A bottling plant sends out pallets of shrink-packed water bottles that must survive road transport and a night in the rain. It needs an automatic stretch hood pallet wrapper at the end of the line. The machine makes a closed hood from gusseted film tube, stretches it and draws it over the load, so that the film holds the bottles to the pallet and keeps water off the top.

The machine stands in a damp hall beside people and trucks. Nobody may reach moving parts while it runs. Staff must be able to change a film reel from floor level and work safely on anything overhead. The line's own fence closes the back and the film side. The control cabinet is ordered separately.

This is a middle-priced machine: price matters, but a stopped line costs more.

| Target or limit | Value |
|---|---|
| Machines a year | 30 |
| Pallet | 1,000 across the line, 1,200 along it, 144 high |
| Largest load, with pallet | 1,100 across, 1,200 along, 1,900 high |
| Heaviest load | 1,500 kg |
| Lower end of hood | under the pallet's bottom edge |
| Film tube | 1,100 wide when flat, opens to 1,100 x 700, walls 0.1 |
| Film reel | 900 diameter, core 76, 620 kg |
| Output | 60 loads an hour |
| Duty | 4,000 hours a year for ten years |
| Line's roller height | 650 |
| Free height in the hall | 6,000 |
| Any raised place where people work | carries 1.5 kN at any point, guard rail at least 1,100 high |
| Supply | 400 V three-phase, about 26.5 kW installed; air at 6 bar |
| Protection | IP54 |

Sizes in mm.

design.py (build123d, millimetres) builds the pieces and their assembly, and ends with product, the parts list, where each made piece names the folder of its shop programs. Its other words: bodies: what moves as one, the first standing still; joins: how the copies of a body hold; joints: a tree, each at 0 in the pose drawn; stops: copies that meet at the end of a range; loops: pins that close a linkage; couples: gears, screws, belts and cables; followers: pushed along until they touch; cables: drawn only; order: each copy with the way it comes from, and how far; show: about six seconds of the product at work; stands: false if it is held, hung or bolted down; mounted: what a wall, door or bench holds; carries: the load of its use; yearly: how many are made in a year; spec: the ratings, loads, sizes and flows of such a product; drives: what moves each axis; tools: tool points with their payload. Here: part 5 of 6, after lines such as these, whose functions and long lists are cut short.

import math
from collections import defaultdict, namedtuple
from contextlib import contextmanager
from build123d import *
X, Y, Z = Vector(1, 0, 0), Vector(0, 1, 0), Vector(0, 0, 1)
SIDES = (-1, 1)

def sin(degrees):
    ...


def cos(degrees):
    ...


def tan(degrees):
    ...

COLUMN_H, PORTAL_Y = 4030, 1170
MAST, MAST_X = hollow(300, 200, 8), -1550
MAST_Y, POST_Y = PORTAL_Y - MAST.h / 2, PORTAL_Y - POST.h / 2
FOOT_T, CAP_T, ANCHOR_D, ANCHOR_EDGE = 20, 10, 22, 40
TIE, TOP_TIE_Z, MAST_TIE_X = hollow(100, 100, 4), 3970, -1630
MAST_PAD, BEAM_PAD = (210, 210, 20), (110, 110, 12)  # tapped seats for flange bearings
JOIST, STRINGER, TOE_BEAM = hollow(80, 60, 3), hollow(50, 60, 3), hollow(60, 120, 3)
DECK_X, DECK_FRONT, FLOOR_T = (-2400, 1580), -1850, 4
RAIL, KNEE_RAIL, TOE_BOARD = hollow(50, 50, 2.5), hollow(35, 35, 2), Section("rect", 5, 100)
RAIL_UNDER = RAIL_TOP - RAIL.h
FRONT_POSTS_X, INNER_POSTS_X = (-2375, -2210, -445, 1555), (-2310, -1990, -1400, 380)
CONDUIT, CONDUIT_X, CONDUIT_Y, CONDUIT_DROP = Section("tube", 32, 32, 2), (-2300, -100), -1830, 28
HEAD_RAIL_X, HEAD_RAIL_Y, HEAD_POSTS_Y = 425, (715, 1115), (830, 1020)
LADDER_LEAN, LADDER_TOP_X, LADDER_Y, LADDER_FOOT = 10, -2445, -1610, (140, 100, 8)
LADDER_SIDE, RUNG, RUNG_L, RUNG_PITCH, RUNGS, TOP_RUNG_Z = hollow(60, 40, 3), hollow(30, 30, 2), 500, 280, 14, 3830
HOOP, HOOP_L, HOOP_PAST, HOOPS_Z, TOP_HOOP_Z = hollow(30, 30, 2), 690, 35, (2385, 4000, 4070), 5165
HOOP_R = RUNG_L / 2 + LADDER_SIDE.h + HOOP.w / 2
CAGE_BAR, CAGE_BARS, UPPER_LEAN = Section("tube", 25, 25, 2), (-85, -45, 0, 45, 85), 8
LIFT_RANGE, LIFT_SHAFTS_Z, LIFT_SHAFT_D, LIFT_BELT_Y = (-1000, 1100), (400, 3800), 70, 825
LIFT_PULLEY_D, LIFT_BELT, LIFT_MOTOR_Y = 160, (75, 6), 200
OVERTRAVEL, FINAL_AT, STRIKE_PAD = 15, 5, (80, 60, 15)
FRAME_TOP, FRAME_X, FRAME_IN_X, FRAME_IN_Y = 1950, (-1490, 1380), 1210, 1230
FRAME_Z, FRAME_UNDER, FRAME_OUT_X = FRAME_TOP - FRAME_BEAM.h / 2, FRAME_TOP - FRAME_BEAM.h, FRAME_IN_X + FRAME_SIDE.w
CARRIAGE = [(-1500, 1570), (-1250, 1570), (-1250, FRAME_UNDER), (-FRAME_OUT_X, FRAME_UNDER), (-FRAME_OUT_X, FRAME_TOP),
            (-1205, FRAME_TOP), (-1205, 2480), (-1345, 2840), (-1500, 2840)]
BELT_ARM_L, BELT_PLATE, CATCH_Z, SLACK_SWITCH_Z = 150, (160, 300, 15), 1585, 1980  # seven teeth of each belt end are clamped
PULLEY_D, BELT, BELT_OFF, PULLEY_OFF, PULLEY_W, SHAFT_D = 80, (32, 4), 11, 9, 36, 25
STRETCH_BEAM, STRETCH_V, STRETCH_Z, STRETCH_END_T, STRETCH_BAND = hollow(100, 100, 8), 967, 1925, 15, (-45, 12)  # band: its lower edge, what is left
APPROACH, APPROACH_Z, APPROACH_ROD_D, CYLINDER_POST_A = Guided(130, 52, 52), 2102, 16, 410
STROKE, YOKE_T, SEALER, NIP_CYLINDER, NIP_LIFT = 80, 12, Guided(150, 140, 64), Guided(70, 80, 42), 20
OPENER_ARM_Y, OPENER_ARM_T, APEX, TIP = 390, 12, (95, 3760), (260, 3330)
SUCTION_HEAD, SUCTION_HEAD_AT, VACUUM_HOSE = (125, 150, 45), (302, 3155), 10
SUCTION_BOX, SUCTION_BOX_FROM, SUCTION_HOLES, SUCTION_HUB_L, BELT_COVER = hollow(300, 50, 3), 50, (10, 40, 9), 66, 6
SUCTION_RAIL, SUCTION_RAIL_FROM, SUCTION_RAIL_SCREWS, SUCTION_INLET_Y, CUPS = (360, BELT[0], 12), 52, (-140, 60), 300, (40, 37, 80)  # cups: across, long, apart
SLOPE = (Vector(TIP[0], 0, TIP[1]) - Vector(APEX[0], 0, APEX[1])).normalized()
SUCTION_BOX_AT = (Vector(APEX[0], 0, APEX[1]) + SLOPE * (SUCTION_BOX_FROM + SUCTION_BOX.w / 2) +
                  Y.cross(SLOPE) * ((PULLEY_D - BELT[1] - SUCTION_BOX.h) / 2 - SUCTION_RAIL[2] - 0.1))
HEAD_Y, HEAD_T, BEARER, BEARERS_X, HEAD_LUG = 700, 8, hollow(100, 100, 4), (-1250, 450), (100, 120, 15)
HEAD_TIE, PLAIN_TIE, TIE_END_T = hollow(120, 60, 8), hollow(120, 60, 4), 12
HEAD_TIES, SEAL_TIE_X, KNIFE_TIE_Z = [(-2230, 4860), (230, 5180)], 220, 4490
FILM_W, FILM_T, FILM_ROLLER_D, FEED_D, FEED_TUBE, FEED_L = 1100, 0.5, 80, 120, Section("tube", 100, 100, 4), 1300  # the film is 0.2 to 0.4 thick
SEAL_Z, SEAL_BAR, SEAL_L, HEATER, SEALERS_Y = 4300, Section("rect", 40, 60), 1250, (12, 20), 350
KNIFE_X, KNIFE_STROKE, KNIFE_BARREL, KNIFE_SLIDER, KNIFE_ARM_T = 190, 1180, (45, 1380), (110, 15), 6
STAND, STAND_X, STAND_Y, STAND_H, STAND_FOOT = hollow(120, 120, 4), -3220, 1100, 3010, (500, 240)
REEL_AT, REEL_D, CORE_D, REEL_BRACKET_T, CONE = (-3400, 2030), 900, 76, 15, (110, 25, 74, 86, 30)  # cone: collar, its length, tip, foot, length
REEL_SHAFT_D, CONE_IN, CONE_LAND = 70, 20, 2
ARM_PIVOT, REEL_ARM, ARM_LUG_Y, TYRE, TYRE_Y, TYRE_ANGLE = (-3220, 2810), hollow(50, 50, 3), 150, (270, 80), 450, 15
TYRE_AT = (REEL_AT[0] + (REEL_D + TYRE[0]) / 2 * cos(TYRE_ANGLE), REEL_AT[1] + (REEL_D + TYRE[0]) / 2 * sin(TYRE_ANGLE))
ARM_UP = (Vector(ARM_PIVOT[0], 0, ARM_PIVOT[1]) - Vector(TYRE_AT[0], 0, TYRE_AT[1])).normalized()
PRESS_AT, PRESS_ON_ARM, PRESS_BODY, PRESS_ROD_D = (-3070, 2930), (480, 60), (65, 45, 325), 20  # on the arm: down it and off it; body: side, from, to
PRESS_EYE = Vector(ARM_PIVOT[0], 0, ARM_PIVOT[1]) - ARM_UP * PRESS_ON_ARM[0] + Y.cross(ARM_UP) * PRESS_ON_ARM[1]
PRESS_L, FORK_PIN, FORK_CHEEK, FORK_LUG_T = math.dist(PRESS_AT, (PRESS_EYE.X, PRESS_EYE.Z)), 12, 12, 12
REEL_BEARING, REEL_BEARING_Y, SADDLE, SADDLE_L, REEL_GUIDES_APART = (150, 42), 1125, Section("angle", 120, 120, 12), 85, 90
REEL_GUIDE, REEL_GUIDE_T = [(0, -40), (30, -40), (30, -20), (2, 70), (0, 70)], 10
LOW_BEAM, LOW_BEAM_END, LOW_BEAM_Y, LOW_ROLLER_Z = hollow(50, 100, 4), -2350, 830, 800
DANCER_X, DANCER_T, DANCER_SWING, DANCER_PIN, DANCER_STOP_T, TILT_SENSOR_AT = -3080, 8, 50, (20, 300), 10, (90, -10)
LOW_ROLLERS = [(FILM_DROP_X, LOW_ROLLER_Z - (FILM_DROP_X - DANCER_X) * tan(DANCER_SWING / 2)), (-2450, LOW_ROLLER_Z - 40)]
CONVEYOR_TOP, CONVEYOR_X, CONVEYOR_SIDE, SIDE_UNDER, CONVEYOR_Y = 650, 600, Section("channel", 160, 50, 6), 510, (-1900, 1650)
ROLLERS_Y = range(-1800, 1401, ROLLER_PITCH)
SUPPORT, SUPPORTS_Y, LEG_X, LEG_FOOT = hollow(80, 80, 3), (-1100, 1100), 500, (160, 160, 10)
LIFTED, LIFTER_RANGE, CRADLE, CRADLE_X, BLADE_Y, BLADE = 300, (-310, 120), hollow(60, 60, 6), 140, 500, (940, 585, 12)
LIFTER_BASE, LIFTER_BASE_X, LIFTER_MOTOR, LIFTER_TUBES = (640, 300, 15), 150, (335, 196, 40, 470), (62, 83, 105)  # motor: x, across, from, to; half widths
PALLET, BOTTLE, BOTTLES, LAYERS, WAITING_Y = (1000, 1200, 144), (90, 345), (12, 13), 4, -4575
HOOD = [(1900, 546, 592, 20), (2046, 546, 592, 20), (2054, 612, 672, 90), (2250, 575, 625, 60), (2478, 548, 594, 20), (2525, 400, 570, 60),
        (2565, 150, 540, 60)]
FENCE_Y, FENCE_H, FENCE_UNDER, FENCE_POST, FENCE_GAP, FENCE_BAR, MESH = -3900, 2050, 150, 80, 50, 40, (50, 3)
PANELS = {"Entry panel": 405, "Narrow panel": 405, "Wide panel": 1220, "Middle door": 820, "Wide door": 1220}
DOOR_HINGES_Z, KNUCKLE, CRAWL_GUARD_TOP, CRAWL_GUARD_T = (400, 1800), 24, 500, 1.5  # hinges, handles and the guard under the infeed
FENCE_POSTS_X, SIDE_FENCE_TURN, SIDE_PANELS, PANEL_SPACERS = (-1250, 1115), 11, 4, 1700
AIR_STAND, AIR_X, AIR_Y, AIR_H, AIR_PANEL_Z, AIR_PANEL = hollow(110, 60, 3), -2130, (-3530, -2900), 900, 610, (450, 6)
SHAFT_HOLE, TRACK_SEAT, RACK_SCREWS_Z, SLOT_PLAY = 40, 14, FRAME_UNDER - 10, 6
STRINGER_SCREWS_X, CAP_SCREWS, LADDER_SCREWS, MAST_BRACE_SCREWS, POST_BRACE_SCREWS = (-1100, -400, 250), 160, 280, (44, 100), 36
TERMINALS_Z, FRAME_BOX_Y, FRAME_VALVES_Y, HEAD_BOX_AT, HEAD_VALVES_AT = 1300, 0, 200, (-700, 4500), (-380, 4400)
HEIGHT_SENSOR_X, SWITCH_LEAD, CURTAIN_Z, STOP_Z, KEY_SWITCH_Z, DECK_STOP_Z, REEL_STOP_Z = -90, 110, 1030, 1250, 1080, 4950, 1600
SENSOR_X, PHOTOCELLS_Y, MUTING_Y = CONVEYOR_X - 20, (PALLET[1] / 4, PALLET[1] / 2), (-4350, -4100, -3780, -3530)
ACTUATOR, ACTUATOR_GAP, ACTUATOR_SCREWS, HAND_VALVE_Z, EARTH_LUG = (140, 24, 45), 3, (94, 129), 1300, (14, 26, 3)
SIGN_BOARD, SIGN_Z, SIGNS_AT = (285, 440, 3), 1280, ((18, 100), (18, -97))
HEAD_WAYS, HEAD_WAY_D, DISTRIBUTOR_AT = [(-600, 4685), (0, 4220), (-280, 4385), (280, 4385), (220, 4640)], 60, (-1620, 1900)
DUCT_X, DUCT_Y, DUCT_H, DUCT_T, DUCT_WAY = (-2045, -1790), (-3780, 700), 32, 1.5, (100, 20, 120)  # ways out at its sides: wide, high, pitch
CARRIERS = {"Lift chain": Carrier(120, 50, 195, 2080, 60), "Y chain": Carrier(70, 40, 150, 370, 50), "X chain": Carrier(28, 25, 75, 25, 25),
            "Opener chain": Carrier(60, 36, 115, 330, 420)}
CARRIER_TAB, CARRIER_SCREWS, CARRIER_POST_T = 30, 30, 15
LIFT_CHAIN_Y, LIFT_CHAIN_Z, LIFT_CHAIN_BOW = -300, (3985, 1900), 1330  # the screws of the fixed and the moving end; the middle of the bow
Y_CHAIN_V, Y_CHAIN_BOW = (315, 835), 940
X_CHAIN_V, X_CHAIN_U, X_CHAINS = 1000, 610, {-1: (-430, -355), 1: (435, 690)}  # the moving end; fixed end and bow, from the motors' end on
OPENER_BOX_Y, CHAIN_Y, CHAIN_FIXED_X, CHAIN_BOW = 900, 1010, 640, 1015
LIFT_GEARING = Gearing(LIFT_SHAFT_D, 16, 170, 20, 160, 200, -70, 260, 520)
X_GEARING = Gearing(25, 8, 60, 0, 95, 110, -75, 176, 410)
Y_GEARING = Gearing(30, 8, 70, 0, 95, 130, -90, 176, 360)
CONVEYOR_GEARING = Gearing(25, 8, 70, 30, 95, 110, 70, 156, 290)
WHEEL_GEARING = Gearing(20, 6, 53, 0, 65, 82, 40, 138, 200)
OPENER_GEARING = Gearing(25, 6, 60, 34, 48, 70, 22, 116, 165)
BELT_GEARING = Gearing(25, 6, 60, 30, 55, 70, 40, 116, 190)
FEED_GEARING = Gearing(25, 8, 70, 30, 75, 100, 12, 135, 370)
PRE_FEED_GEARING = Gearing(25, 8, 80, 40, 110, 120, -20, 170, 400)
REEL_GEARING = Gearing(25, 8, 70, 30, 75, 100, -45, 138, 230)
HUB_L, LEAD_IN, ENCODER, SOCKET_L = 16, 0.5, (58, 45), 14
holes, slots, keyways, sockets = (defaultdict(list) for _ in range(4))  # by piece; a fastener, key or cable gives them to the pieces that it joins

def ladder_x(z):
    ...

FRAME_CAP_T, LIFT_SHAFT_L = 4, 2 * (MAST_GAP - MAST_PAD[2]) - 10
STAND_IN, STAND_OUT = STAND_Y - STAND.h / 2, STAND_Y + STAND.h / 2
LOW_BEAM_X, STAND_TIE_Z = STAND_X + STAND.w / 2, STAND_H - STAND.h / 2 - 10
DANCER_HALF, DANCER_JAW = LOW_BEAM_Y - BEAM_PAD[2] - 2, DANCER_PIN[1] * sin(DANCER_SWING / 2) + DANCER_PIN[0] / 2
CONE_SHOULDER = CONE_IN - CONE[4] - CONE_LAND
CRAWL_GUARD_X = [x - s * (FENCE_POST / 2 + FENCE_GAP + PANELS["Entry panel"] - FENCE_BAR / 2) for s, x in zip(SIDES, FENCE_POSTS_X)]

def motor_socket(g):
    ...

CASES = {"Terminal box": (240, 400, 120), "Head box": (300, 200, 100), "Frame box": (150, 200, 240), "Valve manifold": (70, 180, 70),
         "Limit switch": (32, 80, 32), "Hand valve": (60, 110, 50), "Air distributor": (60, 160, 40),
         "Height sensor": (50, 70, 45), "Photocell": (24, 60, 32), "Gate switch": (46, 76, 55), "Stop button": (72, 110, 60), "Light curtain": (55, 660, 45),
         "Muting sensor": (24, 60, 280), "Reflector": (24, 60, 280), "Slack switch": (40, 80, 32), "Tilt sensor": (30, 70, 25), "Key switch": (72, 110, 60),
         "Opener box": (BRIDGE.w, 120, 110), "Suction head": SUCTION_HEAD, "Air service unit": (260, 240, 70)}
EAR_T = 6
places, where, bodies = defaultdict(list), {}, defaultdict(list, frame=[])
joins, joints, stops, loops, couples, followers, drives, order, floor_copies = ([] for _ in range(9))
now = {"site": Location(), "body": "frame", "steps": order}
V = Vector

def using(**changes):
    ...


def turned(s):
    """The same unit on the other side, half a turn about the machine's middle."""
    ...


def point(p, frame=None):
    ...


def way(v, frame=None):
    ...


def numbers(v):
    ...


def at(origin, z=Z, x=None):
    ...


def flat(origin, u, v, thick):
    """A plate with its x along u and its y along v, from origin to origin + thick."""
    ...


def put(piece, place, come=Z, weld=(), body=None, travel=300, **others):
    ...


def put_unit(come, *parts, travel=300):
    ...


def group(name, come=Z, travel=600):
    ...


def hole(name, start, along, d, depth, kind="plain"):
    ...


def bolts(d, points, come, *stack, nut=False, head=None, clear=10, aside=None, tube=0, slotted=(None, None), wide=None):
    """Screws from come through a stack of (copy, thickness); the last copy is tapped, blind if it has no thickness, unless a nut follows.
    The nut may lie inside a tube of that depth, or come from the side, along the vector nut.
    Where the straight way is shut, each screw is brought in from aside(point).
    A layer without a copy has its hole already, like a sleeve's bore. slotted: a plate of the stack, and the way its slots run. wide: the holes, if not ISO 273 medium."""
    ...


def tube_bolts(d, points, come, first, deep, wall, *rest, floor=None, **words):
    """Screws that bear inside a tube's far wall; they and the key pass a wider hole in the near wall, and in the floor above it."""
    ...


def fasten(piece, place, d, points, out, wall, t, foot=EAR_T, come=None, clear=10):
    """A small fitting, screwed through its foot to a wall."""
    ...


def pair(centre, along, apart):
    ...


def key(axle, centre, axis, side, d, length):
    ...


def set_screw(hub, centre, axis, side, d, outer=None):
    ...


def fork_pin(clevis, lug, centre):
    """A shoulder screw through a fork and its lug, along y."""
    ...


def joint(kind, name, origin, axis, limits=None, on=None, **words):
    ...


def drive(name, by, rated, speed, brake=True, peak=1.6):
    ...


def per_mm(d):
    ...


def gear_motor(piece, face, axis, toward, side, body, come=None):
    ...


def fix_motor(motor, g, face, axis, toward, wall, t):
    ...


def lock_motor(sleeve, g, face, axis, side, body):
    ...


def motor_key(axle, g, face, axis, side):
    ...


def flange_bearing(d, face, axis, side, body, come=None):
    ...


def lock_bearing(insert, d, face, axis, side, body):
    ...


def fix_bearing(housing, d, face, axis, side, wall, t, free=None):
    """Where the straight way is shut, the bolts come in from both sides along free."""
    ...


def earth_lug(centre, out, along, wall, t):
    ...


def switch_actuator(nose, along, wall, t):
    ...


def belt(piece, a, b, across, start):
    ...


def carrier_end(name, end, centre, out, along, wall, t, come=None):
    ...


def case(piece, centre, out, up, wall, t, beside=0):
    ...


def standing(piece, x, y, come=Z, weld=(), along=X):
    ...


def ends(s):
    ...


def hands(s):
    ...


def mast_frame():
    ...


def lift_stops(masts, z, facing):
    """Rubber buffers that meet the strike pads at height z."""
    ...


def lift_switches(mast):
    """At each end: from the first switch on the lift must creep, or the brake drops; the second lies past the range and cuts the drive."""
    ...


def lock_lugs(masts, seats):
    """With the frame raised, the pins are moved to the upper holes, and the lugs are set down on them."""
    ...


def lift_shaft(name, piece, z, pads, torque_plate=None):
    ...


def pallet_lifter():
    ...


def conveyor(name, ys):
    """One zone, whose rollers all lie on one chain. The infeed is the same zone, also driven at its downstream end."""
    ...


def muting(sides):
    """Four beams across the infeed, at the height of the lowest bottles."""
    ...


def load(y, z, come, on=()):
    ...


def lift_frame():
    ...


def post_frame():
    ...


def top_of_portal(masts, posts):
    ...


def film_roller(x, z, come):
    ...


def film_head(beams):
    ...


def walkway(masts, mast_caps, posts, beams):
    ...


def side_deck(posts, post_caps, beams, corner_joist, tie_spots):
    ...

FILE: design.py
def ladder(joist, top_rail, grab):
    tilt = lambda lean: (V(sin(lean), 0, cos(lean)), V(cos(lean), 0, -sin(lean)))
    bow = lambda z: V(ladder_x(z) + HOOP_PAST - HOOP_L + HOOP_R + HOOP.w / 2, LADDER_Y, z)
    with group("ladder", -X):
        foot_z, head_z = LADDER_FOOT[2], COLUMN_H + JOIST.h / 2
        side = lambda s, come, weld=(): put("Ladder side", at((ladder_x(foot_z), LADDER_Y + s * (RUNG_L + LADDER_SIDE.h) / 2, foot_z), *tilt(LADDER_LEAN)),
                                            come, weld)
        sides = {-1: side(-1, Z)}
        rungs = [put("Rung", at((ladder_x(z), LADDER_Y - RUNG_L / 2, z), Y), Y, sides[-1]) for z in (TOP_RUNG_Z - k * RUNG_PITCH for k in range(RUNGS))]
        sides[1] = side(1, Y, rungs)
        lugs = []
        for s in SIDES:
            standing("Ladder foot", ladder_x(foot_z), LADDER_Y + s * (RUNG_L + LADDER_SIDE.h) / 2, Y * s, sides[s])
            lugs.append(put("Ladder lug", flat((DECK_X[0] - 40, LADDER_Y + s * RUNG_L / 2, head_z), X, Z, -Y * (s * 8)), Z, sides[s]))
        head = put("Ladder head", at((DECK_X[0], LADDER_Y, head_z), -X), X, lugs)
        hoops = [put("Hoop", at(bow(z)), -X, list(sides.values())) for z in HOOPS_Z]
        spots = [V(-cos(a), sin(a), 0) * HOOP_R + Z * (HOOP.h / 2) for a in CAGE_BARS]
        for p in spots:
            put("Lower cage bar", at(bow(HOOPS_Z[0]) + p, *tilt(LADDER_LEAN)), V(p.X, p.Y, 0).normalized(), hoops[:2])
        bars = [put("Upper cage bar", at(bow(HOOPS_Z[2]) + p, *tilt(UPPER_LEAN)), Z, hoops[2]) for p in spots]
        rise = TOP_HOOP_Z - HOOPS_Z[2]
        top = put("Top hoop", at(bow(HOOPS_Z[2]) + V((rise - HOOP.h) * tan(UPPER_LEAN), 0, rise)), Z, bars)
    bolts(12, pair((DECK_X[0] - 10, LADDER_Y, head_z), Y, LADDER_SCREWS), -X, (head, 10), (joist, JOIST.wall), nut=True, tube=JOIST.w)
    for s, holder in zip(SIDES, (top_rail, grab)):
        tube_bolts(8, [(FRONT_POSTS_X[0], LADDER_Y + s * (HOOP_R + HOOP.w / 2), TOP_HOOP_Z)], Y * s, top, HOOP.w, HOOP.wall, (holder, RAIL.wall), nut=True,
                   tube=RAIL.w)


def dancer(pads, jaws):
    """Its tilt sensor sets the speed of the reel's tyres."""
    pivot, to_pin, housings = V(DANCER_X, 0, LOW_ROLLER_Z), V(cos(DANCER_SWING / 2), 0, -sin(DANCER_SWING / 2)) * DANCER_PIN[1], {}
    face = lambda s: pivot + Y * (s * (LOW_BEAM_Y - BEAM_PAD[2]))
    joint("hinge", "dancer", pivot, -Y, (0, DANCER_SWING), holds_by="load")
    with group("dancer"):
        with using(body="dancer"):
            axle, arms = put("Dancer shaft", at(pivot - Y * DANCER_HALF, Y)), {}
            for s in SIDES:
                arms[s] = put("Dancer arm", flat(pivot + Y * (s * HEAD_Y), X, Z, Y * (s * DANCER_T)), Y * s, axle)
                pin = put("Dancer pin", at(pivot + to_pin + Y * (s * (HEAD_Y + DANCER_T)), Y * s), Y * s, arms[s])
            stops.extend({"joint": "dancer", "at": end, "between": [pin, jaws[1]]} for end in (0, DANCER_SWING))
            for x, z in LOW_ROLLERS:
                roller_axle = film_roller(x, z, Z)
                for s in SIDES:
                    bolts(10, [(x, s * (HEAD_Y + DANCER_T), z)], Y * s, (arms[s], DANCER_T), (roller_axle, None))
            case("Tilt sensor", pivot + V(TILT_SENSOR_AT[0], HEAD_Y, TILT_SENSOR_AT[1]), -Y, X, arms[1], DANCER_T)
        for s in SIDES:
            housings[s], insert = flange_bearing(SHAFT_D, face(s), -Y * s, X, "dancer", Y * s)
            lock_bearing(insert, SHAFT_D, face(s), -Y * s, X, "dancer")
    now["steps"][-1] = {"put": ["@dancer"], "path": [[60, 0, 0], [0, 0, 700], [-1500, 0, 0]]}
    for s in SIDES:
        fix_bearing(housings[s], SHAFT_D, face(s), -Y * s, X, pads[s], BEAM_PAD[2], Z)

def reel_stand():
    reel, pivot, tyres = (V(x, 0, z) for x, z in (REEL_AT, ARM_PIVOT, TYRE_AT))
    with group("reel stand", -X):
        posts = {-1: put("Stand post", at((STAND_X, -STAND_Y, FOOT_T)))}
        ties = [put("Stand tie", at((STAND_X, -STAND_IN, z), Y), Y, posts[-1]) for z in (LOW_ROLLER_Z, STAND_TIE_Z)]
        posts[1] = put("Stand post", at((STAND_X, STAND_Y, FOOT_T)), Y, ties)
        feet, saddles, lugs, lows, pads, jaws, base = {}, {}, {}, {}, {}, {}, V(PRESS_AT[0], 0, PRESS_AT[1])
        base_lug = put("Cylinder lug", flat(base - Y * (FORK_LUG_T / 2), X, Z, Y * FORK_LUG_T), X, ties[1])
        for s in SIDES:
            feet[s] = standing("Stand foot", STAND_X, s * STAND_Y, X, posts[s])
            put("Stand cap", at((STAND_X, s * STAND_Y, STAND_H - FRAME_CAP_T)), Z, posts[s])
            bracket = put("Reel bracket", flat(reel + Y * (s * STAND_OUT), X, Z, Y * (s * REEL_BRACKET_T)), Y * s, posts[s])
            heel = reel + V(0, s * (STAND_OUT - SADDLE_L / 2) + SADDLE_L / 2, -(REEL_BEARING[0] / 2 + SADDLE.wall) / cos(45))
            saddles[s] = put("Saddle", at(heel, -Y, V(1, 0, 1).normalized()), -Y * s, bracket)
            for p in pair(reel + V(-REEL_GUIDE_T / 2, s * STAND_OUT, 0), X, REEL_GUIDES_APART):
                put("Reel guide", flat(p, -Y * s, Z, X * REEL_GUIDE_T), Z, bracket)
            lugs[s] = put("Arm lug", flat(pivot + Y * (s * ARM_LUG_Y), X, Z, Y * (s * 10)), -Z, ties[1])
            y = s * (LOW_BEAM_Y + LOW_BEAM.w / 2)
            lows[s] = put("Low beam", at((LOW_BEAM_X, y, LOW_ROLLER_Z), X, Y * s), X, ties[0])
            standing("Leg foot", LOW_BEAM_END - LOW_BEAM.h / 2, y, X, put("Low leg", at((LOW_BEAM_END - LOW_BEAM.h / 2, y, LEG_FOOT[2]), Z, Y), X, lows[s]))
            inner = V(DANCER_X, s * LOW_BEAM_Y, LOW_ROLLER_Z)
            pads[s] = put("Beam pad", at(inner, -Y * s), -Y * s, lows[s])
            jaws[s] = put("Dancer stop", flat(inner + X * DANCER_PIN[1], X, Z, -Y * (s * DANCER_STOP_T)), -Y * s, lows[s])
    dancer(pads, jaws)
    case("Photocell", (STAND_X, 0, LOW_ROLLER_Z + STAND.h / 2), Z, -Y, ties[0], STAND.wall)  # looks at the film on its way down
    case("Stop button", (STAND_X, STAND_OUT, REEL_STOP_Z), Y, Z, posts[1], STAND.wall)
    case("Hand valve", (STAND_X, STAND_OUT, HAND_VALVE_Z), Y, Z, posts[1], STAND.wall)
    earth_lug((STAND_X + 130, STAND_Y, FOOT_T), Z, X, feet[1], FOOT_T)

    joint("hinge", "reel", reel, Y)
    with group("reel"):
        with using(body="reel"):
            film = put("Film reel", at(reel, Y))
            cones = {s: put("Reel cone", at(reel + Y * (s * FILM_W / 2), -Y * s, Z), Y * s) for s in SIDES}
            put("Reel shaft", at(reel - Y * (REEL_BEARING_Y - 3), Y), Y, travel=2 * STAND_OUT)
            for s in SIDES:
                set_screw(cones[s], reel + Y * (s * ((FILM_W + CONE[1]) / 2 - CONE_SHOULDER)), Y, Z, REEL_SHAFT_D, CONE[0])
        for s in SIDES:
            face = reel + Y * (s * REEL_BEARING_Y)
            outer, insert = put_unit(Y * s, ("Reel bearing", at(face, -Y * s, -X)), ("Reel insert", at(face, -Y * s, -X), "reel"), travel=140)
            lock_bearing(insert, REEL_SHAFT_D, face, -Y * s, -X, "reel")
            joins.append([outer, saddles[s], "rests"])
    now["steps"][-1] = {"put": ["@reel"], "path": [[0, 0, 150], [-1000, 0, 0]]}

    up, g, housings = ARM_UP, REEL_GEARING, {}
    joint("hinge", "reel arm", pivot, -Y, (-32, 10))  # from the bare core to clear of a 1,000 mm reel
    joint("hinge", "reel tyres", tyres, -Y, on="reel arm")
    with group("reel arm", X):
        with using(body="reel arm"):
            arm, face = put("Reel arm", at(tyres + up * 90, up, Y)), tyres - Y * (REEL_ARM.w / 2 + 10)
            hole(arm, pivot - Y * (REEL_ARM.w / 2), Y, SHAFT_D, REEL_ARM.w)
            put("Arm pivot", at(pivot - Y * (ARM_LUG_Y - 2), Y), Y, arm)
            cheek = put("Arm plate", flat(face, up, Y.cross(up), Y * 10), -Y, arm)
            hole(cheek, face, Y, SHAFT_HOLE, 10)
            rod_lug = put("Rod lug", flat(PRESS_EYE - Y * (FORK_LUG_T / 2), Y.cross(up), up, Y * FORK_LUG_T), Y.cross(up), arm)
            motor = gear_motor("Reel motor", face, -Y, up, X, "reel tyres")
            fix_motor(motor[0], g, face, -Y, up, cheek, 10)
        with using(body="reel tyres"):
            half = TYRE_Y + TYRE[1] / 2 + HUB_L
            with group("tyre shaft", Y, 700):
                axle = put("Tyre shaft", at(tyres - Y * half, Y, X))
                motor_key(axle, g, face, -Y, X)
            lock_motor(motor[1], g, face, -Y, -Z, "reel tyres")
            for s in SIDES:
                centre = tyres + Y * (s * TYRE_Y)
                key(axle, centre, Y, X, SHAFT_D, 50)
                rim, tyre = put_unit(Y * s, ("Tyre rim", at(centre, Y * s, X)), ("Tyre", at(centre, Y * s, X)))
                set_screw(rim, centre + Y * (s * (TYRE[1] + HUB_L) / 2), Y, -X, SHAFT_D)
        for s in SIDES:
            housings[s], insert = flange_bearing(SHAFT_D, pivot + Y * (s * ARM_LUG_Y), -Y * s, -X, "reel arm", Y * s)
            lock_bearing(insert, SHAFT_D, pivot + Y * (s * ARM_LUG_Y), -Y * s, -X, "reel arm")
    for s in SIDES:
        fix_bearing(housings[s], SHAFT_D, pivot + Y * (s * ARM_LUG_Y), -Y * s, X, lugs[s], 10)
    # The cylinder presses the tyres on with about 430 N, and lifts them for a change of reel
    push = (PRESS_EYE - base).normalized()
    joint("hinge", "press cylinder", base, -Y)
    joint("slide", "press rod", base, push, (-50, 110), on="press cylinder")
    place = at(base, push, Y.cross(push))
    cylinder, rod = put_unit(X, ("Press cylinder", place, "press cylinder"), ("Press rod", place, "press rod"))
    for body, clevis, lug, centre in (("press cylinder", cylinder, base_lug, base), ("press rod", rod, rod_lug, PRESS_EYE)):
        with using(body=body):
            fork_pin(clevis, lug, centre)
    loops.append({"between": ["press rod", "reel arm"], "at": numbers(PRESS_EYE), "axis": [0, 1, 0]})
    followers.append({"joint": "reel arm", "between": [tyre, film], "toward": -1})
    couples.append({"follows": "reel", "drive": "reel tyres", "between": [film, tyre], "friction": True})
    drive("reel tyres", motor, 45, 340)


def air_stand():
    with group("air stand", Z, 1000):
        beam = put("Air beam", at((AIR_X, AIR_Y[0] - AIR_STAND.h / 2, AIR_H - AIR_STAND.h / 2), Y))
        legs = [put("Air post", at((AIR_X, y, LEG_FOOT[2])), X, beam) for y in AIR_Y]
        for y, leg in zip(AIR_Y, legs):
            standing("Leg foot", AIR_X, y, X, leg)
        middle = V(AIR_X - AIR_STAND.w / 2, sum(AIR_Y) / 2, AIR_PANEL_Z)
        panel = put("Air panel", at(middle, -X), -X, legs)
        case("Air service unit", middle + Z * 30, X, Z, panel, AIR_PANEL[1])


def fence():
    """Behind the machine and round the reel stand the fence is that of the whole line, and is left off"""
    nose = CASES["Gate switch"][1] / 2 + ACTUATOR_GAP

    def post(p, along=X):
        return standing("Fence post", p.X, p.Y, along=along), p

    def panel(piece, start, along, closed=True):
        """A panel from a post on, with the next post."""
        (first, p), w = start, PANELS[piece]
        reach, z = FENCE_POST / 2 + FENCE_GAP, (FENCE_H + FENCE_UNDER) / 2
        holders = [first, post(p + along * (w + 2 * reach), along)[0] if closed else None]
        front = along.cross(Z) * (1 if along.cross(Z).dot(V(p.X, p.Y, 0)) > 0 else -1)
        centre = p + along * (reach + w / 2) + Z * z
        name = put(piece, at(centre, front, Z.cross(front) if closed else along), front)
        for s, holder in zip(SIDES, holders):
            if holder:
                bolts(8, pair(centre + along * (s * (w / 2 - FENCE_BAR)), Z, PANEL_SPACERS), -along * s, (name, FENCE_BAR + FENCE_GAP), (holder, None),
                      aside=lambda p: front * -100)
        return name, (holders[1], p + along * (w + 2 * reach))

    def door(piece, name, start, along, hinged):
        """A door from a post on, with the next post. It hangs on the first (-1) or the next (1), opens outward, and has its switch on the other."""
        w, reach = PANELS[piece], FENCE_POST / 2 + FENCE_GAP
        holders = {-1: start, 1: post(start[1] + along * (w + 2 * reach), along)}
        (hinge_post, p), (catch_post, q), onward = holders[hinged], holders[-hinged], -along * hinged
        front, z = along.cross(Z) * math.copysign(1, along.cross(Z).dot(p)), (FENCE_H + FENCE_UNDER) / 2
        pivot, back = p + onward * (reach - FENCE_GAP / 2) + front * ((FENCE_POST + KNUCKLE) / 2), q - front * (FENCE_POST / 2) + Z * z
        joint("hinge", name, pivot + Z * DOOR_HINGES_Z[0], onward.cross(front), (0, 90), holds_by="hand")
        catch = fasten("Door catch", at(back, -front, -onward), 8, pair(back, Z, 40), -front, catch_post, None)
        leaf = put(piece, at(p + onward * (reach + w / 2) + Z * z, front, onward), front, body=name)
        stops.append({"joint": name, "at": 0, "between": [leaf, catch]})
        for high in DOOR_HINGES_Z:
            place, top = at(pivot + Z * high, front, onward), Z * high + front * (FENCE_POST / 2 + EAR_T)
            hinge, strap = put_unit(front, ("Door hinge", place), ("Door strap", place, name))
            bolts(8, pair(p + top, Z, 50), front, (hinge, EAR_T), (hinge_post, None))
            with using(body=name):
                bolts(6, pair(p + top + onward * (reach + FENCE_BAR / 2), Z, 20), front, (strap, EAR_T + (FENCE_POST - FENCE_BAR) / 2), (leaf, None))
        case("Gate switch", q + Z * FENCE_H, Z, along if along.Y else X, catch_post, None)
        with using(body=name):
            switch_actuator(q - onward * nose + Z * FENCE_H, -onward, leaf, None)
        return holders[1]

    face, corner, narrows = FENCE_Y - FENCE_BAR / 2, {}, []
    for s, x in zip(SIDES, FENCE_POSTS_X):
        start = post(V(x, FENCE_Y, 0))
        narrow, _ = panel("Entry panel", start, -X * s, False)
        corner[s] = door("Wide door", f"{hands(s)} door", start, X * s, 1)
        narrows.append(narrow)
        case("Light curtain", (x - s * (FENCE_POST / 2 + FENCE_GAP + FENCE_BAR / 2), face, CURTAIN_Z), -Y, Z, narrow, None)
    middle = V(sum(CRAWL_GUARD_X) / 2, face, (FENCE_UNDER + CRAWL_GUARD_TOP) / 2)
    guard = put("Crawl guard", at(middle, -Y), -Y, travel=200)
    for x, holder in zip(CRAWL_GUARD_X, narrows):
        bolts(6, pair((x, face - CRAWL_GUARD_T, middle.Z), Z, 200), -Y, (guard, CRAWL_GUARD_T), (holder, None))
    middle = V(FENCE_POSTS_X[1] - FENCE_POST / 2 - FENCE_GAP - PANELS["Entry panel"] + 145, face, SIGN_Z)
    board = put("Sign board", at(middle, -Y), -Y)
    bolts(5, pair(middle - Y * SIGN_BOARD[2] - X * 130, Z, SIGN_BOARD[1] - 40), -Y, (board, SIGN_BOARD[2]), (narrow, None))
    for piece, (x, z) in zip(("Warning sign", "No entry sign"), SIGNS_AT):
        put(piece, at(middle + V(x, -SIGN_BOARD[2], z), -Y), -Y, glue=board)
    for piece, z in (("Stop button", STOP_Z), ("Key switch", KEY_SWITCH_Z)):
        case(piece, corner[1][1] + V(0, -FENCE_POST / 2, z), -Y, Z, corner[1][0], None)
    last = corner[1]
    for _ in range(SIDE_PANELS):
        _, last = panel("Wide panel", last, Y)
    along = V(sin(SIDE_FENCE_TURN), cos(SIDE_FENCE_TURN), 0)
    last = door("Middle door", "side door", post(corner[-1][1] + along * 200, along), along, -1)
    for _ in range(2):
        _, last = panel("Narrow panel", last, along)


def machine():
    masts, mast_caps, pads, torque_plate, top_tie = mast_frame()
    lift_stops(masts, CARRIAGE[0][1] - STRIKE_PAD[2] + LIFT_RANGE[0] - OVERTRAVEL, 1)
    lower = lift_shaft("lower lift shaft", "Lower lift shaft", LIFT_SHAFTS_Z[0], pads, torque_plate)
    blades = pallet_lifter()
    conveyor("conveyor", [y for y in ROLLERS_Y if y])  # the lifter stands where one roller is left out
    with using(site=Pos(0, CONVEYOR_Y[0] - CONVEYOR_Y[1], 0)):
        infeed = conveyor("infeed", ROLLERS_Y)
    with using(body="lifter"):
        _, top_sheet = load(0, CONVEYOR_TOP + LIFTED, Z, blades)
    clamps, lug_seats = lift_frame()
    lock_lugs(masts, lug_seats)
    with using(body="lifter"):
        put("Hood", at((0, 0, HOOD[0][0])), Z, travel=800, rests=top_sheet)
    upper = lift_shaft("upper lift shaft", "Upper lift shaft", LIFT_SHAFTS_Z[1], pads)
    for s in SIDES:
        loop = belt("Lift belt", *[(MAST_X, s * LIFT_BELT_Y, z) for z in LIFT_SHAFTS_Z], Y, -LIFT_BELT[0] / 2)
    couples.append({"follows": "lower lift shaft", "drive": "lift", "ratio": per_mm(LIFT_PULLEY_D), "between": [lower[1], clamps[1]], "belt": loop})
    couples.append({"follows": "upper lift shaft", "drive": "lower lift shaft", "between": [upper[1], lower[1]], "belt": loop})
    lift_stops(masts, CARRIAGE[-1][1] + STRIKE_PAD[2] + LIFT_RANGE[1] + OVERTRAVEL, -1)
    lift_switches(masts[1])
    carrier_end("Lift chain", "fixed", (MAST_TIE_X - TIE.w / 2, LIFT_CHAIN_Y, LIFT_CHAIN_Z[0]), -X, -Z, top_tie, TIE.wall)
    case("Terminal box", (MAST_X - MAST.w / 2, MAST_Y, TERMINALS_Z), -X, Z, masts[1], MAST.wall)
    case("Air distributor", (DISTRIBUTOR_AT[0], PORTAL_Y, DISTRIBUTOR_AT[1]), Y, Z, masts[1], MAST.wall)
    posts, post_caps = post_frame()
    beams = top_of_portal(masts, posts)
    head_post = film_head(beams)
    joists, top_rail, grab, tie_spots = walkway(masts, mast_caps, posts, beams)
    side_deck(posts, post_caps, beams, joists[-1], tie_spots)
    case("Stop button", (HEAD_RAIL_X + RAIL.w / 2, HEAD_POSTS_Y[0], DECK_STOP_Z), X, Z, head_post, RAIL.wall)
    ladder(joists[0], top_rail, grab)
    reel_stand()
    put("Film web", at((0, 0, 0), -Y), "threaded")
    air_stand()
    standing("Floor duct", sum(DUCT_X) / 2, sum(DUCT_Y) / 2)
    fence()
    muting(infeed)
    load(WAITING_Y, CONVEYOR_TOP, Z)


machine()


# ---------------------------------------------------------------- cables and hoses

BEND, CABLE, HOSE, EARTH, TWIN = 3.5, "black rubber", "#2c62a8 plastic", "#8fb52a plastic", 7  # TWIN: between a cylinder's two hoses
HOT_LEAD = "silicone"
cables = []


def cable(d, *runs, finish=CABLE):
    """Each run is a body and the corners on it, where ... keeps a coordinate. Between two runs the cable hangs free."""
    through, last = [], (0, 0, 0)
    for body, *spots in runs:
        points = []
        for spot in spots:
            last = [old if new is ... else new for old, new in zip(last, spot)]
            points.append(point(last))
        ways = [(b - a).normalized() for a, b in zip(points, points[1:])]
        arcs = [(p + w * (s * BEND * d * tan(u.get_angle(v) / 2)), w) for p, u, v in zip(points[1:], ways, ways[1:]) for s, w in zip(SIDES, (u, v))]
        through += [[body, [round(c, 1) for c in p], numbers(w)] for p, w in [(points[0], ways[0]), *arcs, (points[-1], ways[-1])]]
    cables.append({"d": d, "finish": finish, "through": through})


def port(name, d, side, shift=(0, 0, 0)):
    """The mouth of a keyed socket in a housing's side, shifted from that side's middle."""
    piece, back = name.rpartition("-")[0], where[name].inverse() * now["site"]
    (w, h, deep), out = CASES[piece], V(numbers(way(side, back)))
    foot_point = V(numbers(V(out.X * w, out.Y * h, (1 + out.Z) * deep) / 2 + way(shift, back)))
    if not any((foot_point - p).length < 0.01 for p, _, _ in sockets[piece]):
        sockets[piece].append((foot_point, out, d + 8))
    return point(foot_point + out * SOCKET_L, back.inverse())


def plug(name, g):
    """The mouth of a gear motor's socket, which faces its fan."""
    return point(motor_socket(g) + X * SOCKET_L, now["site"].inverse() * where[name])


def barrel(number, off=0):
    return point((EARTH_LUG[1] + off, 0, 4), where[f"Earth lug-{number}"])


def earth(number, *spots, body="frame"):
    """A protective conductor, into the barrel of a lug."""
    cable(6, (body, *spots, barrel(number, 40), barrel(number)), finish=EARTH)


def on_floor(d):
    return d / 2 + DUCT_T + 0.5


def in_carrier(name, n, bow, across=0, level=0, k=None):
    """The way through an energy chain whose ends are copies n and k: into its fixed end and on to the bow, and from the bow out of its moving end.
    bow: a point across from the bow's middle. The lane lies across, and by level toward the bow's middle."""
    c, runs = CARRIERS[name], []
    frames = [now["site"].inverse() * where[f"{name} {end} end-{number}"] for end, number in (("fixed", n), ("moving", k or n))]
    middles = [point((0, 0, c.high / 2), frame) for frame in frames]
    along, aside = way(X, frames[0]), way(Y, frames[0])
    over = (middles[1] - middles[0] - along * (middles[1] - middles[0]).dot(along)).normalized()
    for s, middle in zip(SIDES, middles):
        lane = middle + aside * across - over * (s * level)
        runs.append([lane - along * CARRIER_TAB, lane + along * (V(bow) - lane).dot(along)])
    return runs[0], runs[1][::-1]


def carrier_bow(name, n, bow, fixed_body, moving_body, k=None):
    """The links that roll are drawn as their two side bands, which follow the motion"""
    c = CARRIERS[name]
    d = min(c.high, c.wide / 2)
    for s in SIDES:
        (a, b), (p, q) = in_carrier(name, n, bow, s * (c.wide - d) / 2, k=k)
        along = (b - a).normalized()
        cable(d, (fixed_body, a + along * (1.5 * CARRIER_TAB + c.fixed), b), (moving_body, p, q + along * (1.5 * CARRIER_TAB + c.moving)), finish="black plastic")


TERMINALS, DISTRIBUTOR = "Terminal box-1", "Air distributor-1"
TERMINAL_ROWS, TERMINAL_LINES = (42, 16, -10, -36), (-100, -65, -30, 30, 65, 100)


def floor_cables():
    """From the underside of the terminal box, in lanes under the floor duct."""
    outlets = iter([(x, y, 0) for y in TERMINAL_LINES for x in TERMINAL_ROWS])
    for s in SIDES:
        port(TERMINALS, 40, Y, Z * (s * 80))  # the power and the control cable from the cabinet plug in here
    port("Air service unit-1", 18, -Y)  # the G1/2 inlet for the works' air
    lanes = iter(range(-1810, -2010, -18))

    def lane(d, *spots, finish=CABLE):
        cable(d, ("frame", port(TERMINALS, d, -Z, next(outlets)), (..., ..., 220), (next(lanes), 760, on_floor(d)), *spots), finish=finish)

    def riser(end, stand_off, y=None):
        """Across the floor, at y if something is in the way, and up to a socket."""
        x, own_y, _ = end + stand_off
        return [(..., y or own_y, ...), (x, ..., ...), *([(..., own_y, ...)] if y else []), (..., ..., end.Z), end]

    fence_side = V(cos(SIDE_FENCE_TURN), -sin(SIDE_FENCE_TURN), 0)
    way_out = lambda y: sum(DUCT_Y) / 2 + DUCT_WAY[2] * round((y - sum(DUCT_Y) / 2) / DUCT_WAY[2])
    x, d, z, _ = LIFTER_MOTOR
    lane(12, *riser(V(x, -0.7 * d - SOCKET_L, z + 150), -Y * 60, way_out(-380)))
    for n, y in ((1, -260), (3, -3380)):
        lane(5, *riser(port(f"Photocell-{n}", 5, X), X * 40, way_out(y)))
        start, end = port(f"Photocell-{n}", 5, X), port(f"Photocell-{n + 1}", 5, X)
        cable(5, ("frame", start, (start.X + 25, ..., ...), (..., end.Y, ...), end))
    lane(6, *riser(port("Gate switch-3", 6, Y), Y * 60, way_out(-3620) - 30))
    for n, side, y in ((2, -X, -3620), (1, X, -3620)):
        end = port(f"Light curtain-{n}", 6, side, -Z * 280)
        lane(6, (..., way_out(y) + 10 * n, ...), (end.X + side.X * 30, ..., ...), (..., end.Y, ...), (..., ..., end.Z), end)
    for n, y in enumerate(MUTING_Y, 1):  # the muting sensors plug into the curtain's receiver
        start, end = port(f"Muting sensor-{n}", 5, -Z), port("Light curtain-2", 5, -X, Z * (25 * n - 255))
        past_panel = [(CONVEYOR_X + 12, FENCE_Y + 50, ...)] if y > FENCE_Y else []
        beside = [(..., ..., SIDE_UNDER + 80 + 8 * n), *past_panel, (..., FENCE_Y - 80 - 8 * n, ...)]
        cable(5, ("frame", start, *beside, (end.X - 60, ..., ...), (..., end.Y, end.Z), end))
    lane(12, *riser(plug("Conveyor motor-2", CONVEYOR_GEARING), Y * 60, way_out(-1660)))
    lane(6, *riser(port("Air service unit-1", 6, Y, -Z * 40), Y * 30, way_out(-3100)))
    down = lambda d, x, y: [port(DISTRIBUTOR, d, -Z, X * x), (..., ..., 1740), (..., 1240, 1640), (..., ..., 220), (-1800, y, on_floor(d))]
    cable(14, ("frame", *down(14, -19, 1330), (-2020, ..., ...), *riser(port("Air service unit-1", 14, Y, Z * 40), Y * 60)), finish=HOSE)
    lane(6, *riser(port("Gate switch-4", 6, fence_side), fence_side * 65, way_out(-2620)))
    lane(6, *riser(port("Gate switch-2", 6, Y), Y * 60, way_out(-3740)))
    start, end = port("Gate switch-3", 6, Y, X * 16), port("Stop button-4", 6, X)
    cable(6, ("frame", start, (..., FENCE_Y + 70, ...), (end.X + 35, ..., FENCE_H + 40), (..., end.Y, ...), (..., ..., end.Z), end))
    start, end = port("Stop button-4", 6, -X), port("Key switch-1", 6, -X)
    cable(6, ("frame", start, (start.X - 25, ..., ...), (..., ..., end.Z), end))

    def to_stand(d, *spots):
        cable(d, ("frame", port(TERMINALS, d, -Z, next(outlets)), (..., ..., 150), (-1950, ..., on_floor(d)), *spots[0]), *spots[1:])

    end = port("Photocell-5", 5, -X)
    to_stand(5, [(-2700, ..., ...), (..., 940, ...), (STAND_X - 80, ..., ...), (..., ..., end.Z), (..., end.Y, ...), end])
    end = port("Tilt sensor-1", 5, -Y)
    to_stand(5, [(-2720, ..., ...), (..., 950, ...), (DANCER_X, ..., ...), (..., 620, ...), (..., ..., LOW_ROLLER_Z - 150)], ("dancer", end - Y * 40, end))
    end = port("Stop button-3", 6, X)
    to_stand(6, [(-2740, ..., ...), (..., 1260, ...), (LOW_BEAM_X + 70, ..., ...), (..., end.Y, 200), (..., ..., end.Z), end])
    end, up, beside = plug("Reel motor-1", REEL_GEARING), (V(ARM_PIVOT[0], 0, ARM_PIVOT[1]) - V(TYRE_AT[0], 0, TYRE_AT[1])).normalized(), LOW_BEAM_X + 8
    cable(10, ("frame", port(TERMINALS, 10, -Z, next(outlets)), (..., ..., 150), (-1950, ..., on_floor(10)), (-2850, ..., ...), (beside, ..., 150),
               (..., ..., STAND_TIE_Z + 40),
               (..., end.Y, ...), (beside + 110, ..., ...)), ("reel arm", end + up * 300, end))
    end = plug("Conveyor motor-1", CONVEYOR_GEARING)
    cable(12, ("frame", port(TERMINALS, 12, -Z, next(outlets)), (..., ..., 220), (..., 1420, on_floor(12)), *riser(end, Y * 60)))
    for n in range(1, 5):
        end = port(f"Limit switch-{n}", 5, -X)
        start = port(TERMINALS, 5, -Y, (42, 0, 50 * n - 10))
        cable(5, ("frame", start, (..., start.Y - 20 - 7 * n, ...), (..., ..., end.Z), (end.X - 30, end.Y, ...), end))
    end = port("Hand valve-1", 8, -Z, X * 19)
    cable(8, ("frame", *down(8, 19, 1360), (end.X, ..., ...), (..., end.Y, 200), end), finish=HOSE)
    for j, along in enumerate((PRESS_BODY[1] + 20, PRESS_BODY[2] - 20)):
        start, end = port("Hand valve-1", 6, X, Z * (30 - 60 * j)), point((0, PRESS_BODY[0] / 2, along), where["Press cylinder-1"])
        cable(6, ("frame", start, (LOW_BEAM_X + 30 + 10 * j, ..., ...), (..., STAND_Y, HAND_VALVE_Z + 200), (..., ..., STAND_TIE_Z + 30), (..., 320, ...)),
              ("press cylinder", end + Y * 30, end), finish=HOSE)
    earth(7, port(TERMINALS, 6, -Z, next(outlets)), (..., ..., 150), (-1950, 1290, on_floor(6)), (-2850, ..., ...), (-2900, STAND_Y + 20, 60))
    end = barrel(4)
    lane(6, (..., way_out(end.Y), ...), (end.X, ..., ...), (..., end.Y, ...), end, finish=EARTH)
    end = barrel(3)
    cable(6, ("frame", port(TERMINALS, 6, -Z, next(outlets)), (..., ..., 220), (..., 1390, on_floor(6)), (end.X, ..., ...), (..., end.Y, ...), end),
          finish=EARTH)
    end = barrel(2)
    cable(6, ("frame", port(TERMINALS, 6, -Z, next(outlets)), (..., ..., 220), (-1775, 740, on_floor(6)), (-700, ..., ...)), ("lifter", end - X * 60, end),
          finish=EARTH)
    earth(1, port(TERMINALS, 6, -Z, next(outlets)), (..., ..., 300), (-1830, MAST_Y, 120))
    end = plug("Lift motor-1", LIFT_GEARING)
    cable(18, ("frame", port(TERMINALS, 18, -Y, (-20, 0, -100)), (..., end.Y, ...), end))
    end = point((LIFT_GEARING.box + LIFT_GEARING.motor_l + ENCODER[1], LIFT_GEARING.offset, LIFT_GEARING.stand + LIFT_GEARING.wide / 2), where["Lift motor-1"])
    cable(8, ("frame", port(TERMINALS, 8, -Y, (20, 0, -40)), (..., 650, ...), (end.X, 500, ...), (..., end.Y, ...), end))


def mast_cables():
    """From the terminal box and the air distributor up the rear mast, to the lift frame, the walkway and the head."""
    top = lambda d, x, y: port(TERMINALS, d, Z, (x, y, 0))
    air = lambda z, x, y: [port(DISTRIBUTOR, 12, -X, Z * z), (x, ..., ...), (..., y, DISTRIBUTOR_AT[1] + 300)]
    bow, z = (0, 0, LIFT_CHAIN_BOW), LIFT_CHAIN_Z[0]
    carrier_bow("Lift chain", 1, bow, "frame", "lift")
    end = port("Valve manifold-1", 12, -Y, -X * 15)
    down, up = in_carrier("Lift chain", 1, bow, -45)
    cable(12, ("frame", *air(30, -1795, 970), (..., ..., z + 100), (..., down[0].Y + 90, ...), (down[0].X, down[0].Y, ...), *down),
          ("lift", *up, (..., ..., FRAME_TOP + 60), (-1385, up[1].Y + 60, ...), (..., -60, ...), (end.X, 20, end.Z), end), finish=HOSE)
    for k, (d, line, across) in enumerate(((24, -32, 36), (24, -68, 6), (14, -100, -22))):  # motors, encoders, bus
        down, up = in_carrier("Lift chain", 1, bow, across)
        end = port("Frame box-1", d, -Y, (-56, 0, 70 - 45 * k))
        cable(d, ("frame", top(d, 38, line), (..., ..., z + 190 - 30 * k), (down[0].X, down[0].Y, ...), *down), ("lift", *up, (..., ..., end.Z), end))
    forward = lambda d, line, z: [top(d, 0, line), (..., ..., z), (..., -750, ...), (-1714, -950, ...)]
    end = plug("Opener motor-1", OPENER_GEARING)
    cable(9, ("frame", *forward(9, -100, 3945), (..., end.Y - 80, ...), (end.X, ..., ...), (..., ..., end.Z + 45), (..., end.Y, ...), end))
    end = port("Height sensor-1", 5, X)
    cable(5, ("frame", *forward(5, -70, 3985), (..., CONDUIT_Y + 45, ...), (CONDUIT_X[0] - 45, ..., ...), (..., CONDUIT_Y, COLUMN_H - CONDUIT_DROP),
              (end.X + 30, ..., ...),
              (..., end.Y, ...), (..., ..., end.Z), end))
    end = port("Gate switch-1", 6, -Y)
    cable(6, ("frame", *forward(6, -40, 3965), (..., end.Y - 25, ...), (end.X, ..., ...), (..., ..., end.Z), end))
    start, end = port("Gate switch-1", 6, -Y, X * 16), port("Stop button-1", 6, -X)
    cable(6, ("frame", start, (..., start.Y - 25, ...), (start.X + 60, ..., RAIL_UNDER - 6), (start.X + 160, DECK_FRONT - 25, ...), (end.X - 30, ..., ...),
              (..., end.Y, end.Z), end))
    for d, start, name, shift, z, finish in ((28, [top(28, 38, 30)], "Head box-1", -X * 100, 4260, CABLE),
                                             (12, air(-30, -1820, 1140), "Valve manifold-2", X * 20, 4200, HOSE)):
        end = port(name, d, -Z, shift)
        cable(d, ("frame", *start, (..., ..., z), (..., end.Y, ...), (end.X, ..., ...), end), finish=finish)

def frame_cables():
    """On the lift frame: an energy chain leads to each stretch beam, and one on from there to each corner."""
    box, valves, outside = "Frame box-1", "Valve manifold-1", -FRAME_OUT_X - 65
    start, end = port(box, 6, -X, (0, 70, -60)), port(valves, 6, -Y, (18, 0, 22))
    cable(6, ("lift", start, (outside - 10, ..., ...), (..., 50, end.Z), (end.X, ..., ...), end))
    earth(5, port(box, 6, -X, (0, -70, -60)), (outside - 10, ..., ...), (..., barrel(5).Y, ...), (barrel(5).X, ..., ...), body="lift")
    for s, n in zip(SIDES, (1, 2)):
        start = port(valves, 6, -Z, Y * (s * 60))
        cable(6, ("lift", start, (..., ..., FRAME_UNDER - 25), (outside, start.Y + s * 50, ...), (..., s * 1080, ...), (..., ..., CATCH_Z + 80),
                  (-1285, ..., CATCH_Z), (..., s * (PORTAL_Y - 32), ...)), finish=HOSE)
        end = port(f"Slack switch-{n}", 5, Z, Y * (-s * 10))
        cable(5, ("lift", port(box, 5, -X, (0, s * 30, 20)), (end.X, ..., ...), (..., end.Y, ...), end))
    for r, n in zip(SIDES, (1, 2)):
        body, bow, top = f"stretch y {ends(r)}", (0, r * Y_CHAIN_BOW, 0), STRETCH_Z + STRETCH_BEAM.h / 2
        carrier_bow("Y chain", n, bow, "lift", body)

        def from_box(d, k):
            """Out of the box, through the Y chain, and on a little past its moving end."""
            out, back = in_carrier("Y chain", n, bow, -r * (14 * k - 21), -6)
            start = port(box, d, Y * r, ((-54, -27, 27, 54)[k], 0, -95))
            return ("lift", start, start + Y * (r * 40), out[0] - Y * (r * 30), out[1]), [body, *back, (..., r * (Y_CHAIN_V[1] - 85), ...)]

        run, onward = from_box(12, 3)
        end = plug(f"Stretch Y motor-{n}", Y_GEARING)
        cable(12, run, [*onward[:-1], (..., end.Y, ...), (end.X, ..., ...), end])
        run, onward = from_box(12, 2)
        end = plug(f"Stretch X motor-{n}", X_GEARING)
        cable(12, run, [*onward, (-1185, ..., 2360), (..., r * 950, ...), (end.X, r * (950 if r < 0 else end.Y), ...), *([(..., end.Y, ...)] if r < 0 else []), end])
        for k, s in enumerate(SIDES):
            corner, first, fixed = f"{ends(r)} {hands(s)}", 2 * n - 1 + (s * r > 0), 2 * n - 1 + k
            carriage, loop = "stretch x " + corner, (X_CHAINS[s][1], 0, 0)
            carrier_bow("X chain", fixed, loop, body, carriage, first)

            def along_beam(onward, across, level):
                """Down beside the Y chain's post and along the beam; the far corner's leads pass the near chain on the beam's back."""
                into, out = in_carrier("X chain", fixed, loop, across, level, first)
                y, z = into[0].Y - r * 12 * (s < 0), top + 6 + max(level, 0)
                behind = [(-780, ..., ...), (-710, r * (STRETCH_V + 56), ...), (-620, ..., z - 30 + 2 * across), (into[0].X - 300, ..., ...)]
                past = [*behind, (into[0].X - 210, ..., z), (into[0].X - 150, ..., ...)] if s > 0 else [(into[0].X - 150, ..., ...)]
                return ([*onward, (-1202 + across, ..., top + 180), (..., r * 800, top + 25), (-1190 + across, y, ...), (-1090, ..., z), *past,
                         into[0] - X * 40, into[1]], [carriage, *out, (out[1].X - 45, ..., ...), (..., r * 905, ...)])

            end = plug(f"Wheel motor-{first}", WHEEL_GEARING)
            run, onward = from_box(9, k)
            cable(9, run, *along_beam(onward, -5 * r, 0), (corner + " approach", (s * 800, r * 640, 2140), (..., ..., end.Z - 45), (end.X, end.Y, ...), end))
            cylinder = where[f"Approach cylinder-{first}"]
            for j, along in enumerate((12 - APPROACH.length, -12)):
                inlet = point((0, math.copysign(APPROACH.high / 2, way(Y, cylinder).Z), along), cylinder)
                lane = 2 * k + j
                start = port(valves, 6, Z, (-12, r * (15 + 16 * lane), 0))
                out, back = in_carrier("Y chain", n, bow, -r * (12 * lane - 18), 9)
                round_box = [(outside - 7 * lane, ..., ...), (..., -130 - 10 * lane, ...)] if r < 0 else []
                beam_run, carriage_run = along_beam([body, *back, (..., r * (Y_CHAIN_V[1] - 70), ...)], 5 * r, TWIN * (j - 0.5))
                cable(6, ("lift", start, (..., ..., out[0].Z), *round_box, (out[0].X, ..., ...), out[1]), beam_run,
                      [*carriage_run[:-1], (..., r * 905, APPROACH_Z + TWIN * j), inlet + Z * (45 + TWIN * j), inlet], finish=HOSE)


def head_cables():
    box, valves, outside = "Head box-1", "Valve manifold-2", HEAD_Y + HEAD_T + 20
    (x, z), gap = HEAD_WAYS[0], 14
    for k, (name, g) in enumerate((("Feed motor-1", FEED_GEARING), ("Pre feed motor-1", PRE_FEED_GEARING), ("Feed motor-2", FEED_GEARING))):
        end, level = plug(name, g), z + (1 - k) * gap
        onward = ([(..., end.Y, ...), (end.X - 170, ..., end.Z)], [(..., -outside, ...), (end.X - 280, ..., ...), (..., end.Y, level + 150), (..., ..., end.Z)],
                  [(..., end.Y, ...), (..., ..., end.Z)])[k]
        cable(11, ("frame", port(box, 11, Z, X * (28 * k - 56)), (..., ..., level), (x, ..., ...), *onward, end))
    start, end = port(box, 6, X, (0, -15, -50)), port(valves, 6, -X, Z * 50)
    cable(6, ("frame", start, end))
    earth(6, port(box, 6, -X, -Z * 60), (HEAD_BOX_AT[0] - 200, ..., ...))
    end = port("Stop button-2", 6, -Y)
    cable(6, ("frame", port(box, 6, Z, X * 100), (..., ..., end.Z + 80), (HEAD_RAIL_X - 50, ..., ...), (end.X, end.Y - 30, ...), (..., ..., end.Z), end))
    # The nips' cylinders are single-acting: two hoses lead from the valves to the rear ones, and one across to each front one
    on_nip = lambda n, spot: point(spot, where[f"Nip cylinder-{n}"])
    tail, (x, z) = (0, 0, -NIP_CYLINDER.length), HEAD_WAYS[4]
    end = on_nip(6, tail)
    cable(6, ("frame", port(valves, 6, Z, X * 20), (..., ..., 4535), (x, ..., ...), (..., ..., z), (..., end.Y, ...), end), finish=HOSE)
    cable(6, ("frame", *[on_nip(n, (s * NIP_CYLINDER.wide / 2, 0, 15 - NIP_CYLINDER.length)) for n, s in ((6, -1), (4, 1))]), finish=HOSE)
    end, (x, z) = on_nip(2, tail), HEAD_WAYS[0]
    cable(6, ("frame", port(valves, 6, Z, -X * 20), (..., ..., z), (x + 17, ..., ...), (..., end.Y, ...), (..., ..., 4880), (-1100, ..., ...),
              on_nip(2, (0, 0, -NIP_CYLINDER.length - 50)), end), finish=HOSE)
    for n in (1, 3, 5):
        front, rear = (on_nip(k, (0, 0, 15 - NIP_CYLINDER.length)) for k in (n, n + 1))
        cable(6, ("frame", rear - Y * (NIP_CYLINDER.high / 2), front + Y * (NIP_CYLINDER.high / 2)), finish=HOSE)
    for s, n in zip(SIDES, (1, 2)):
        end, (x, z) = V(s * (STROKE + HEATER[0] / 2), SEAL_L / 2 - 20, SEAL_Z), HEAD_WAYS[1]
        cable(7, ("frame", port(box, 7, -Z, X * (110 - s * 12)), (..., ..., z - s * 8 - 50), (x + s * 12 - 90, ..., ...), (x + s * 12, ..., z),
                  (..., HEAD_Y - 5, ...)),
              (f"seal {hands(s)}", end + Y * 15, end), finish=HOT_LEAD)
        (x, z), top = HEAD_WAYS[2 + (s > 0)], SEAL_Z + SEALER.high / 2
        for j, inlet in enumerate((x, x - s * 115)):
            start, level = port(valves, 6, X, (0, 16 * j, z - HEAD_VALVES_AT[1] - (s + 1) * 18 - 16 * j)), z - 16 * j
            cable(6, ("frame", start, *([(x - 60, ..., ...), (x, ..., level)] if s > 0 else [(x, ..., ...)]),
                      *([(..., HEAD_Y - 50, ...), (inlet, 520, top + 26)] if j else []), (..., SEALERS_Y + 40, ...), (..., ..., top)), finish=HOSE)
            cable(6, ("frame", (inlet, SEALERS_Y - 40, top), (..., ..., top + 26), (..., 40 - SEALERS_Y, ...), (..., ..., top)), finish=HOSE)
    (x, z), level = HEAD_WAYS[3], KNIFE_TIE_Z - (HEAD_TIE.h + KNIFE_BARREL[0]) / 2
    for j in SIDES:  # the knife's cylinder has both ports at this end
        cable(6, ("frame", port(valves, 6, X, Z * (40 + 10 * j)), (x - 60, ..., ...), (x + j * TWIN, ..., z + 16), (..., HEAD_Y - 30, ...),
                  (..., HEAD_Y - 90, level + j * TWIN), (KNIFE_X + KNIFE_BARREL[0] / 2, ..., ...)), finish=HOSE)
    for s, n in zip(SIDES, (1, 2)):
        name, feed, outlet = f"opener {hands(s)}", port(box, 14, -Z, X * (20 + s * 22)), port(valves, 8, -Z, (-19, s * 22, 0))
        with using(site=turned(s)):
            local = lambda p: V(s * p.X, s * p.Y, p.Z)
            bow, heads = (CHAIN_BOW, 0, 0), {k: f"Suction head-{2 * n - (k < 0)}" for k in SIDES}
            carrier_bow("Opener chain", n, bow, "frame", name)

            def to_opener(start, across):
                into, out = in_carrier("Opener chain", n, bow, across)
                return ("frame", local(start), (..., ..., into[0].Z), *([(420 + across, ..., ...)] if s < 0 else []), (..., into[0].Y, ...), into[1]), [name, *out]

            end = port(f"Opener box-{n}", 14, -X, -Z * 24)
            run, onward = to_opener(feed, 10)
            cable(14, run, [*onward, (end.X - 60, ..., ...), (..., end.Y, end.Z), end])
            near, far = (port(heads[k], 8, X, -Z * 56) for k in (1, -1))
            run, onward = to_opener(outlet, -12)
            cable(8, run, [*onward, (330, ..., ...), (..., ..., 3650), (470, near.Y, 3550), (..., ..., near.Z), near], finish=HOSE)
            start = port(heads[1], 8, X)
            cable(8, (name, start, (490, ..., ...), (..., far.Y, far.Z), far), finish=HOSE)
            end = plug(f"Belt motor-{n}", BELT_GEARING)
            cable(9, (name, port(f"Opener box-{n}", 9, -Y, (25, 0, 25)), (..., 700, ...), (425, 560, ...), (..., -330, ...), (end.X + 90, end.Y, 3700),
                      (..., ..., end.Z), end))
            under = Y.cross(SLOPE)
            for k, x in zip(SIDES, (25, -25)):
                end = port(heads[k], 8, X, -Z * 28)
                detour = [(410, 560, ...), (..., 10 - OPENER_ARM_Y, ...), (..., ..., 3290)] if k < 0 else [(420, 450, 3600), (..., ..., 3290)]
                cable(8, (name, port(f"Opener box-{n}", 8, -Y, (x, 0, -10)), (..., 700, ...), *detour, (end.X + 70, end.Y, 3220), (..., ..., end.Z), end))
                inlet = SUCTION_BOX_AT - under * (SUCTION_BOX.h / 2 - 2) + Y * (k * SUCTION_INLET_Y)
                cable(VACUUM_HOSE, (name, port(heads[k], VACUUM_HOSE, X, Z * 28), (435, ..., ...), (..., inlet.Y, ...), (..., ..., 3560), inlet - under * 110, inlet),
                      finish=HOSE)
                hub = V(APEX[0] + 15, k * (OPENER_ARM_Y - SUCTION_HUB_L + VACUUM_HOSE), APEX[1])
                cable(VACUUM_HOSE, (name, port(heads[k], VACUUM_HOSE, X, Z * 56), (420, ..., ...), (..., hub.Y, ...), (..., ..., hub.Z), hub), finish=HOSE)


# Supply, from a cabinet of its own with main switch, inverters, controller and safety relay, to the plugs of the terminal box:
#   400 V three-phase behind 50 A fuses: one inverter with overload protection and brake output for each motor;
#   230 V behind a 10 A breaker: two heater controllers; 24 V DC, 10 A: sensors, valves and remote inputs; air at 6 bar by the service unit and the distributor.
# Earth: a core in every motor and heater cable, and leads of their own (6) to mast, lifter, conveyor zones, lift frame, head and reel stand.
# Lift motor: 15 kW inverter with braking resistor, 4 x 4 + 2 x 1 mm2 (18), encoder on a screened cable of its own (8).
# Lifter: 3 kW inverter; conveyor and infeed motors: 0.75 kW; 4 x 1.5 + 2 x 1 (12). Reel and opener motors: 0.55 kW inverters, hybrid cables (10, 9).
# Stretch motors: 2.2 kW inverters, by a motor and an encoder trunk (24) in the lift's energy chain to the frame box, then hybrid cables (12) in the Y chains.
# Wheel motors: 0.55 kW inverters, by the motor trunk, then 4 x 1 + 2 x 0.75 (9) in the Y and X chains. Frame valves: remote outputs on the bus cable (14).
# Feed motors: 1.1 kW inverters, by the head trunk (28) to the head box, then hybrid cables (11). Heaters: silicone 3 x 1.5 with thermocouple pair (7).
# Belt motors and suction heads: 0.37 kW inverters and 24 V, by a cable (14) in an energy chain to each opener's box, then leads (9, 8); their air beside it.
# To the safety relay, in two channels (6, 5): door and gate switches, four stop buttons, light curtain, final limit switches, slack-belt switches, and the
# key switch, whose key goes along with whoever enters or climbs up. The relay takes the torque off all inverters, drops the brakes, opens the heaters'
# contactor and dumps the air, so that the catches shut; it does so too if the lift is faster than 0.1 m/s at a creep switch.
# The curtain's field begins above the conveyor. Its four sensors mute it while the infeed runs, for a load that covers them in order and all at once.
# The leads of the cylinders' end switches follow their hoses and are left off
floor_cables()
mast_cables()
frame_cables()
head_cables()


# ---------------------------------------------------------------- what each piece is made of, or bought as

ORANGE, STEEL = "#f07f1a paint", "mild steel S235"
MOTOR_PAINT, BLACK = "#6f8798 paint", "#141414 paint"
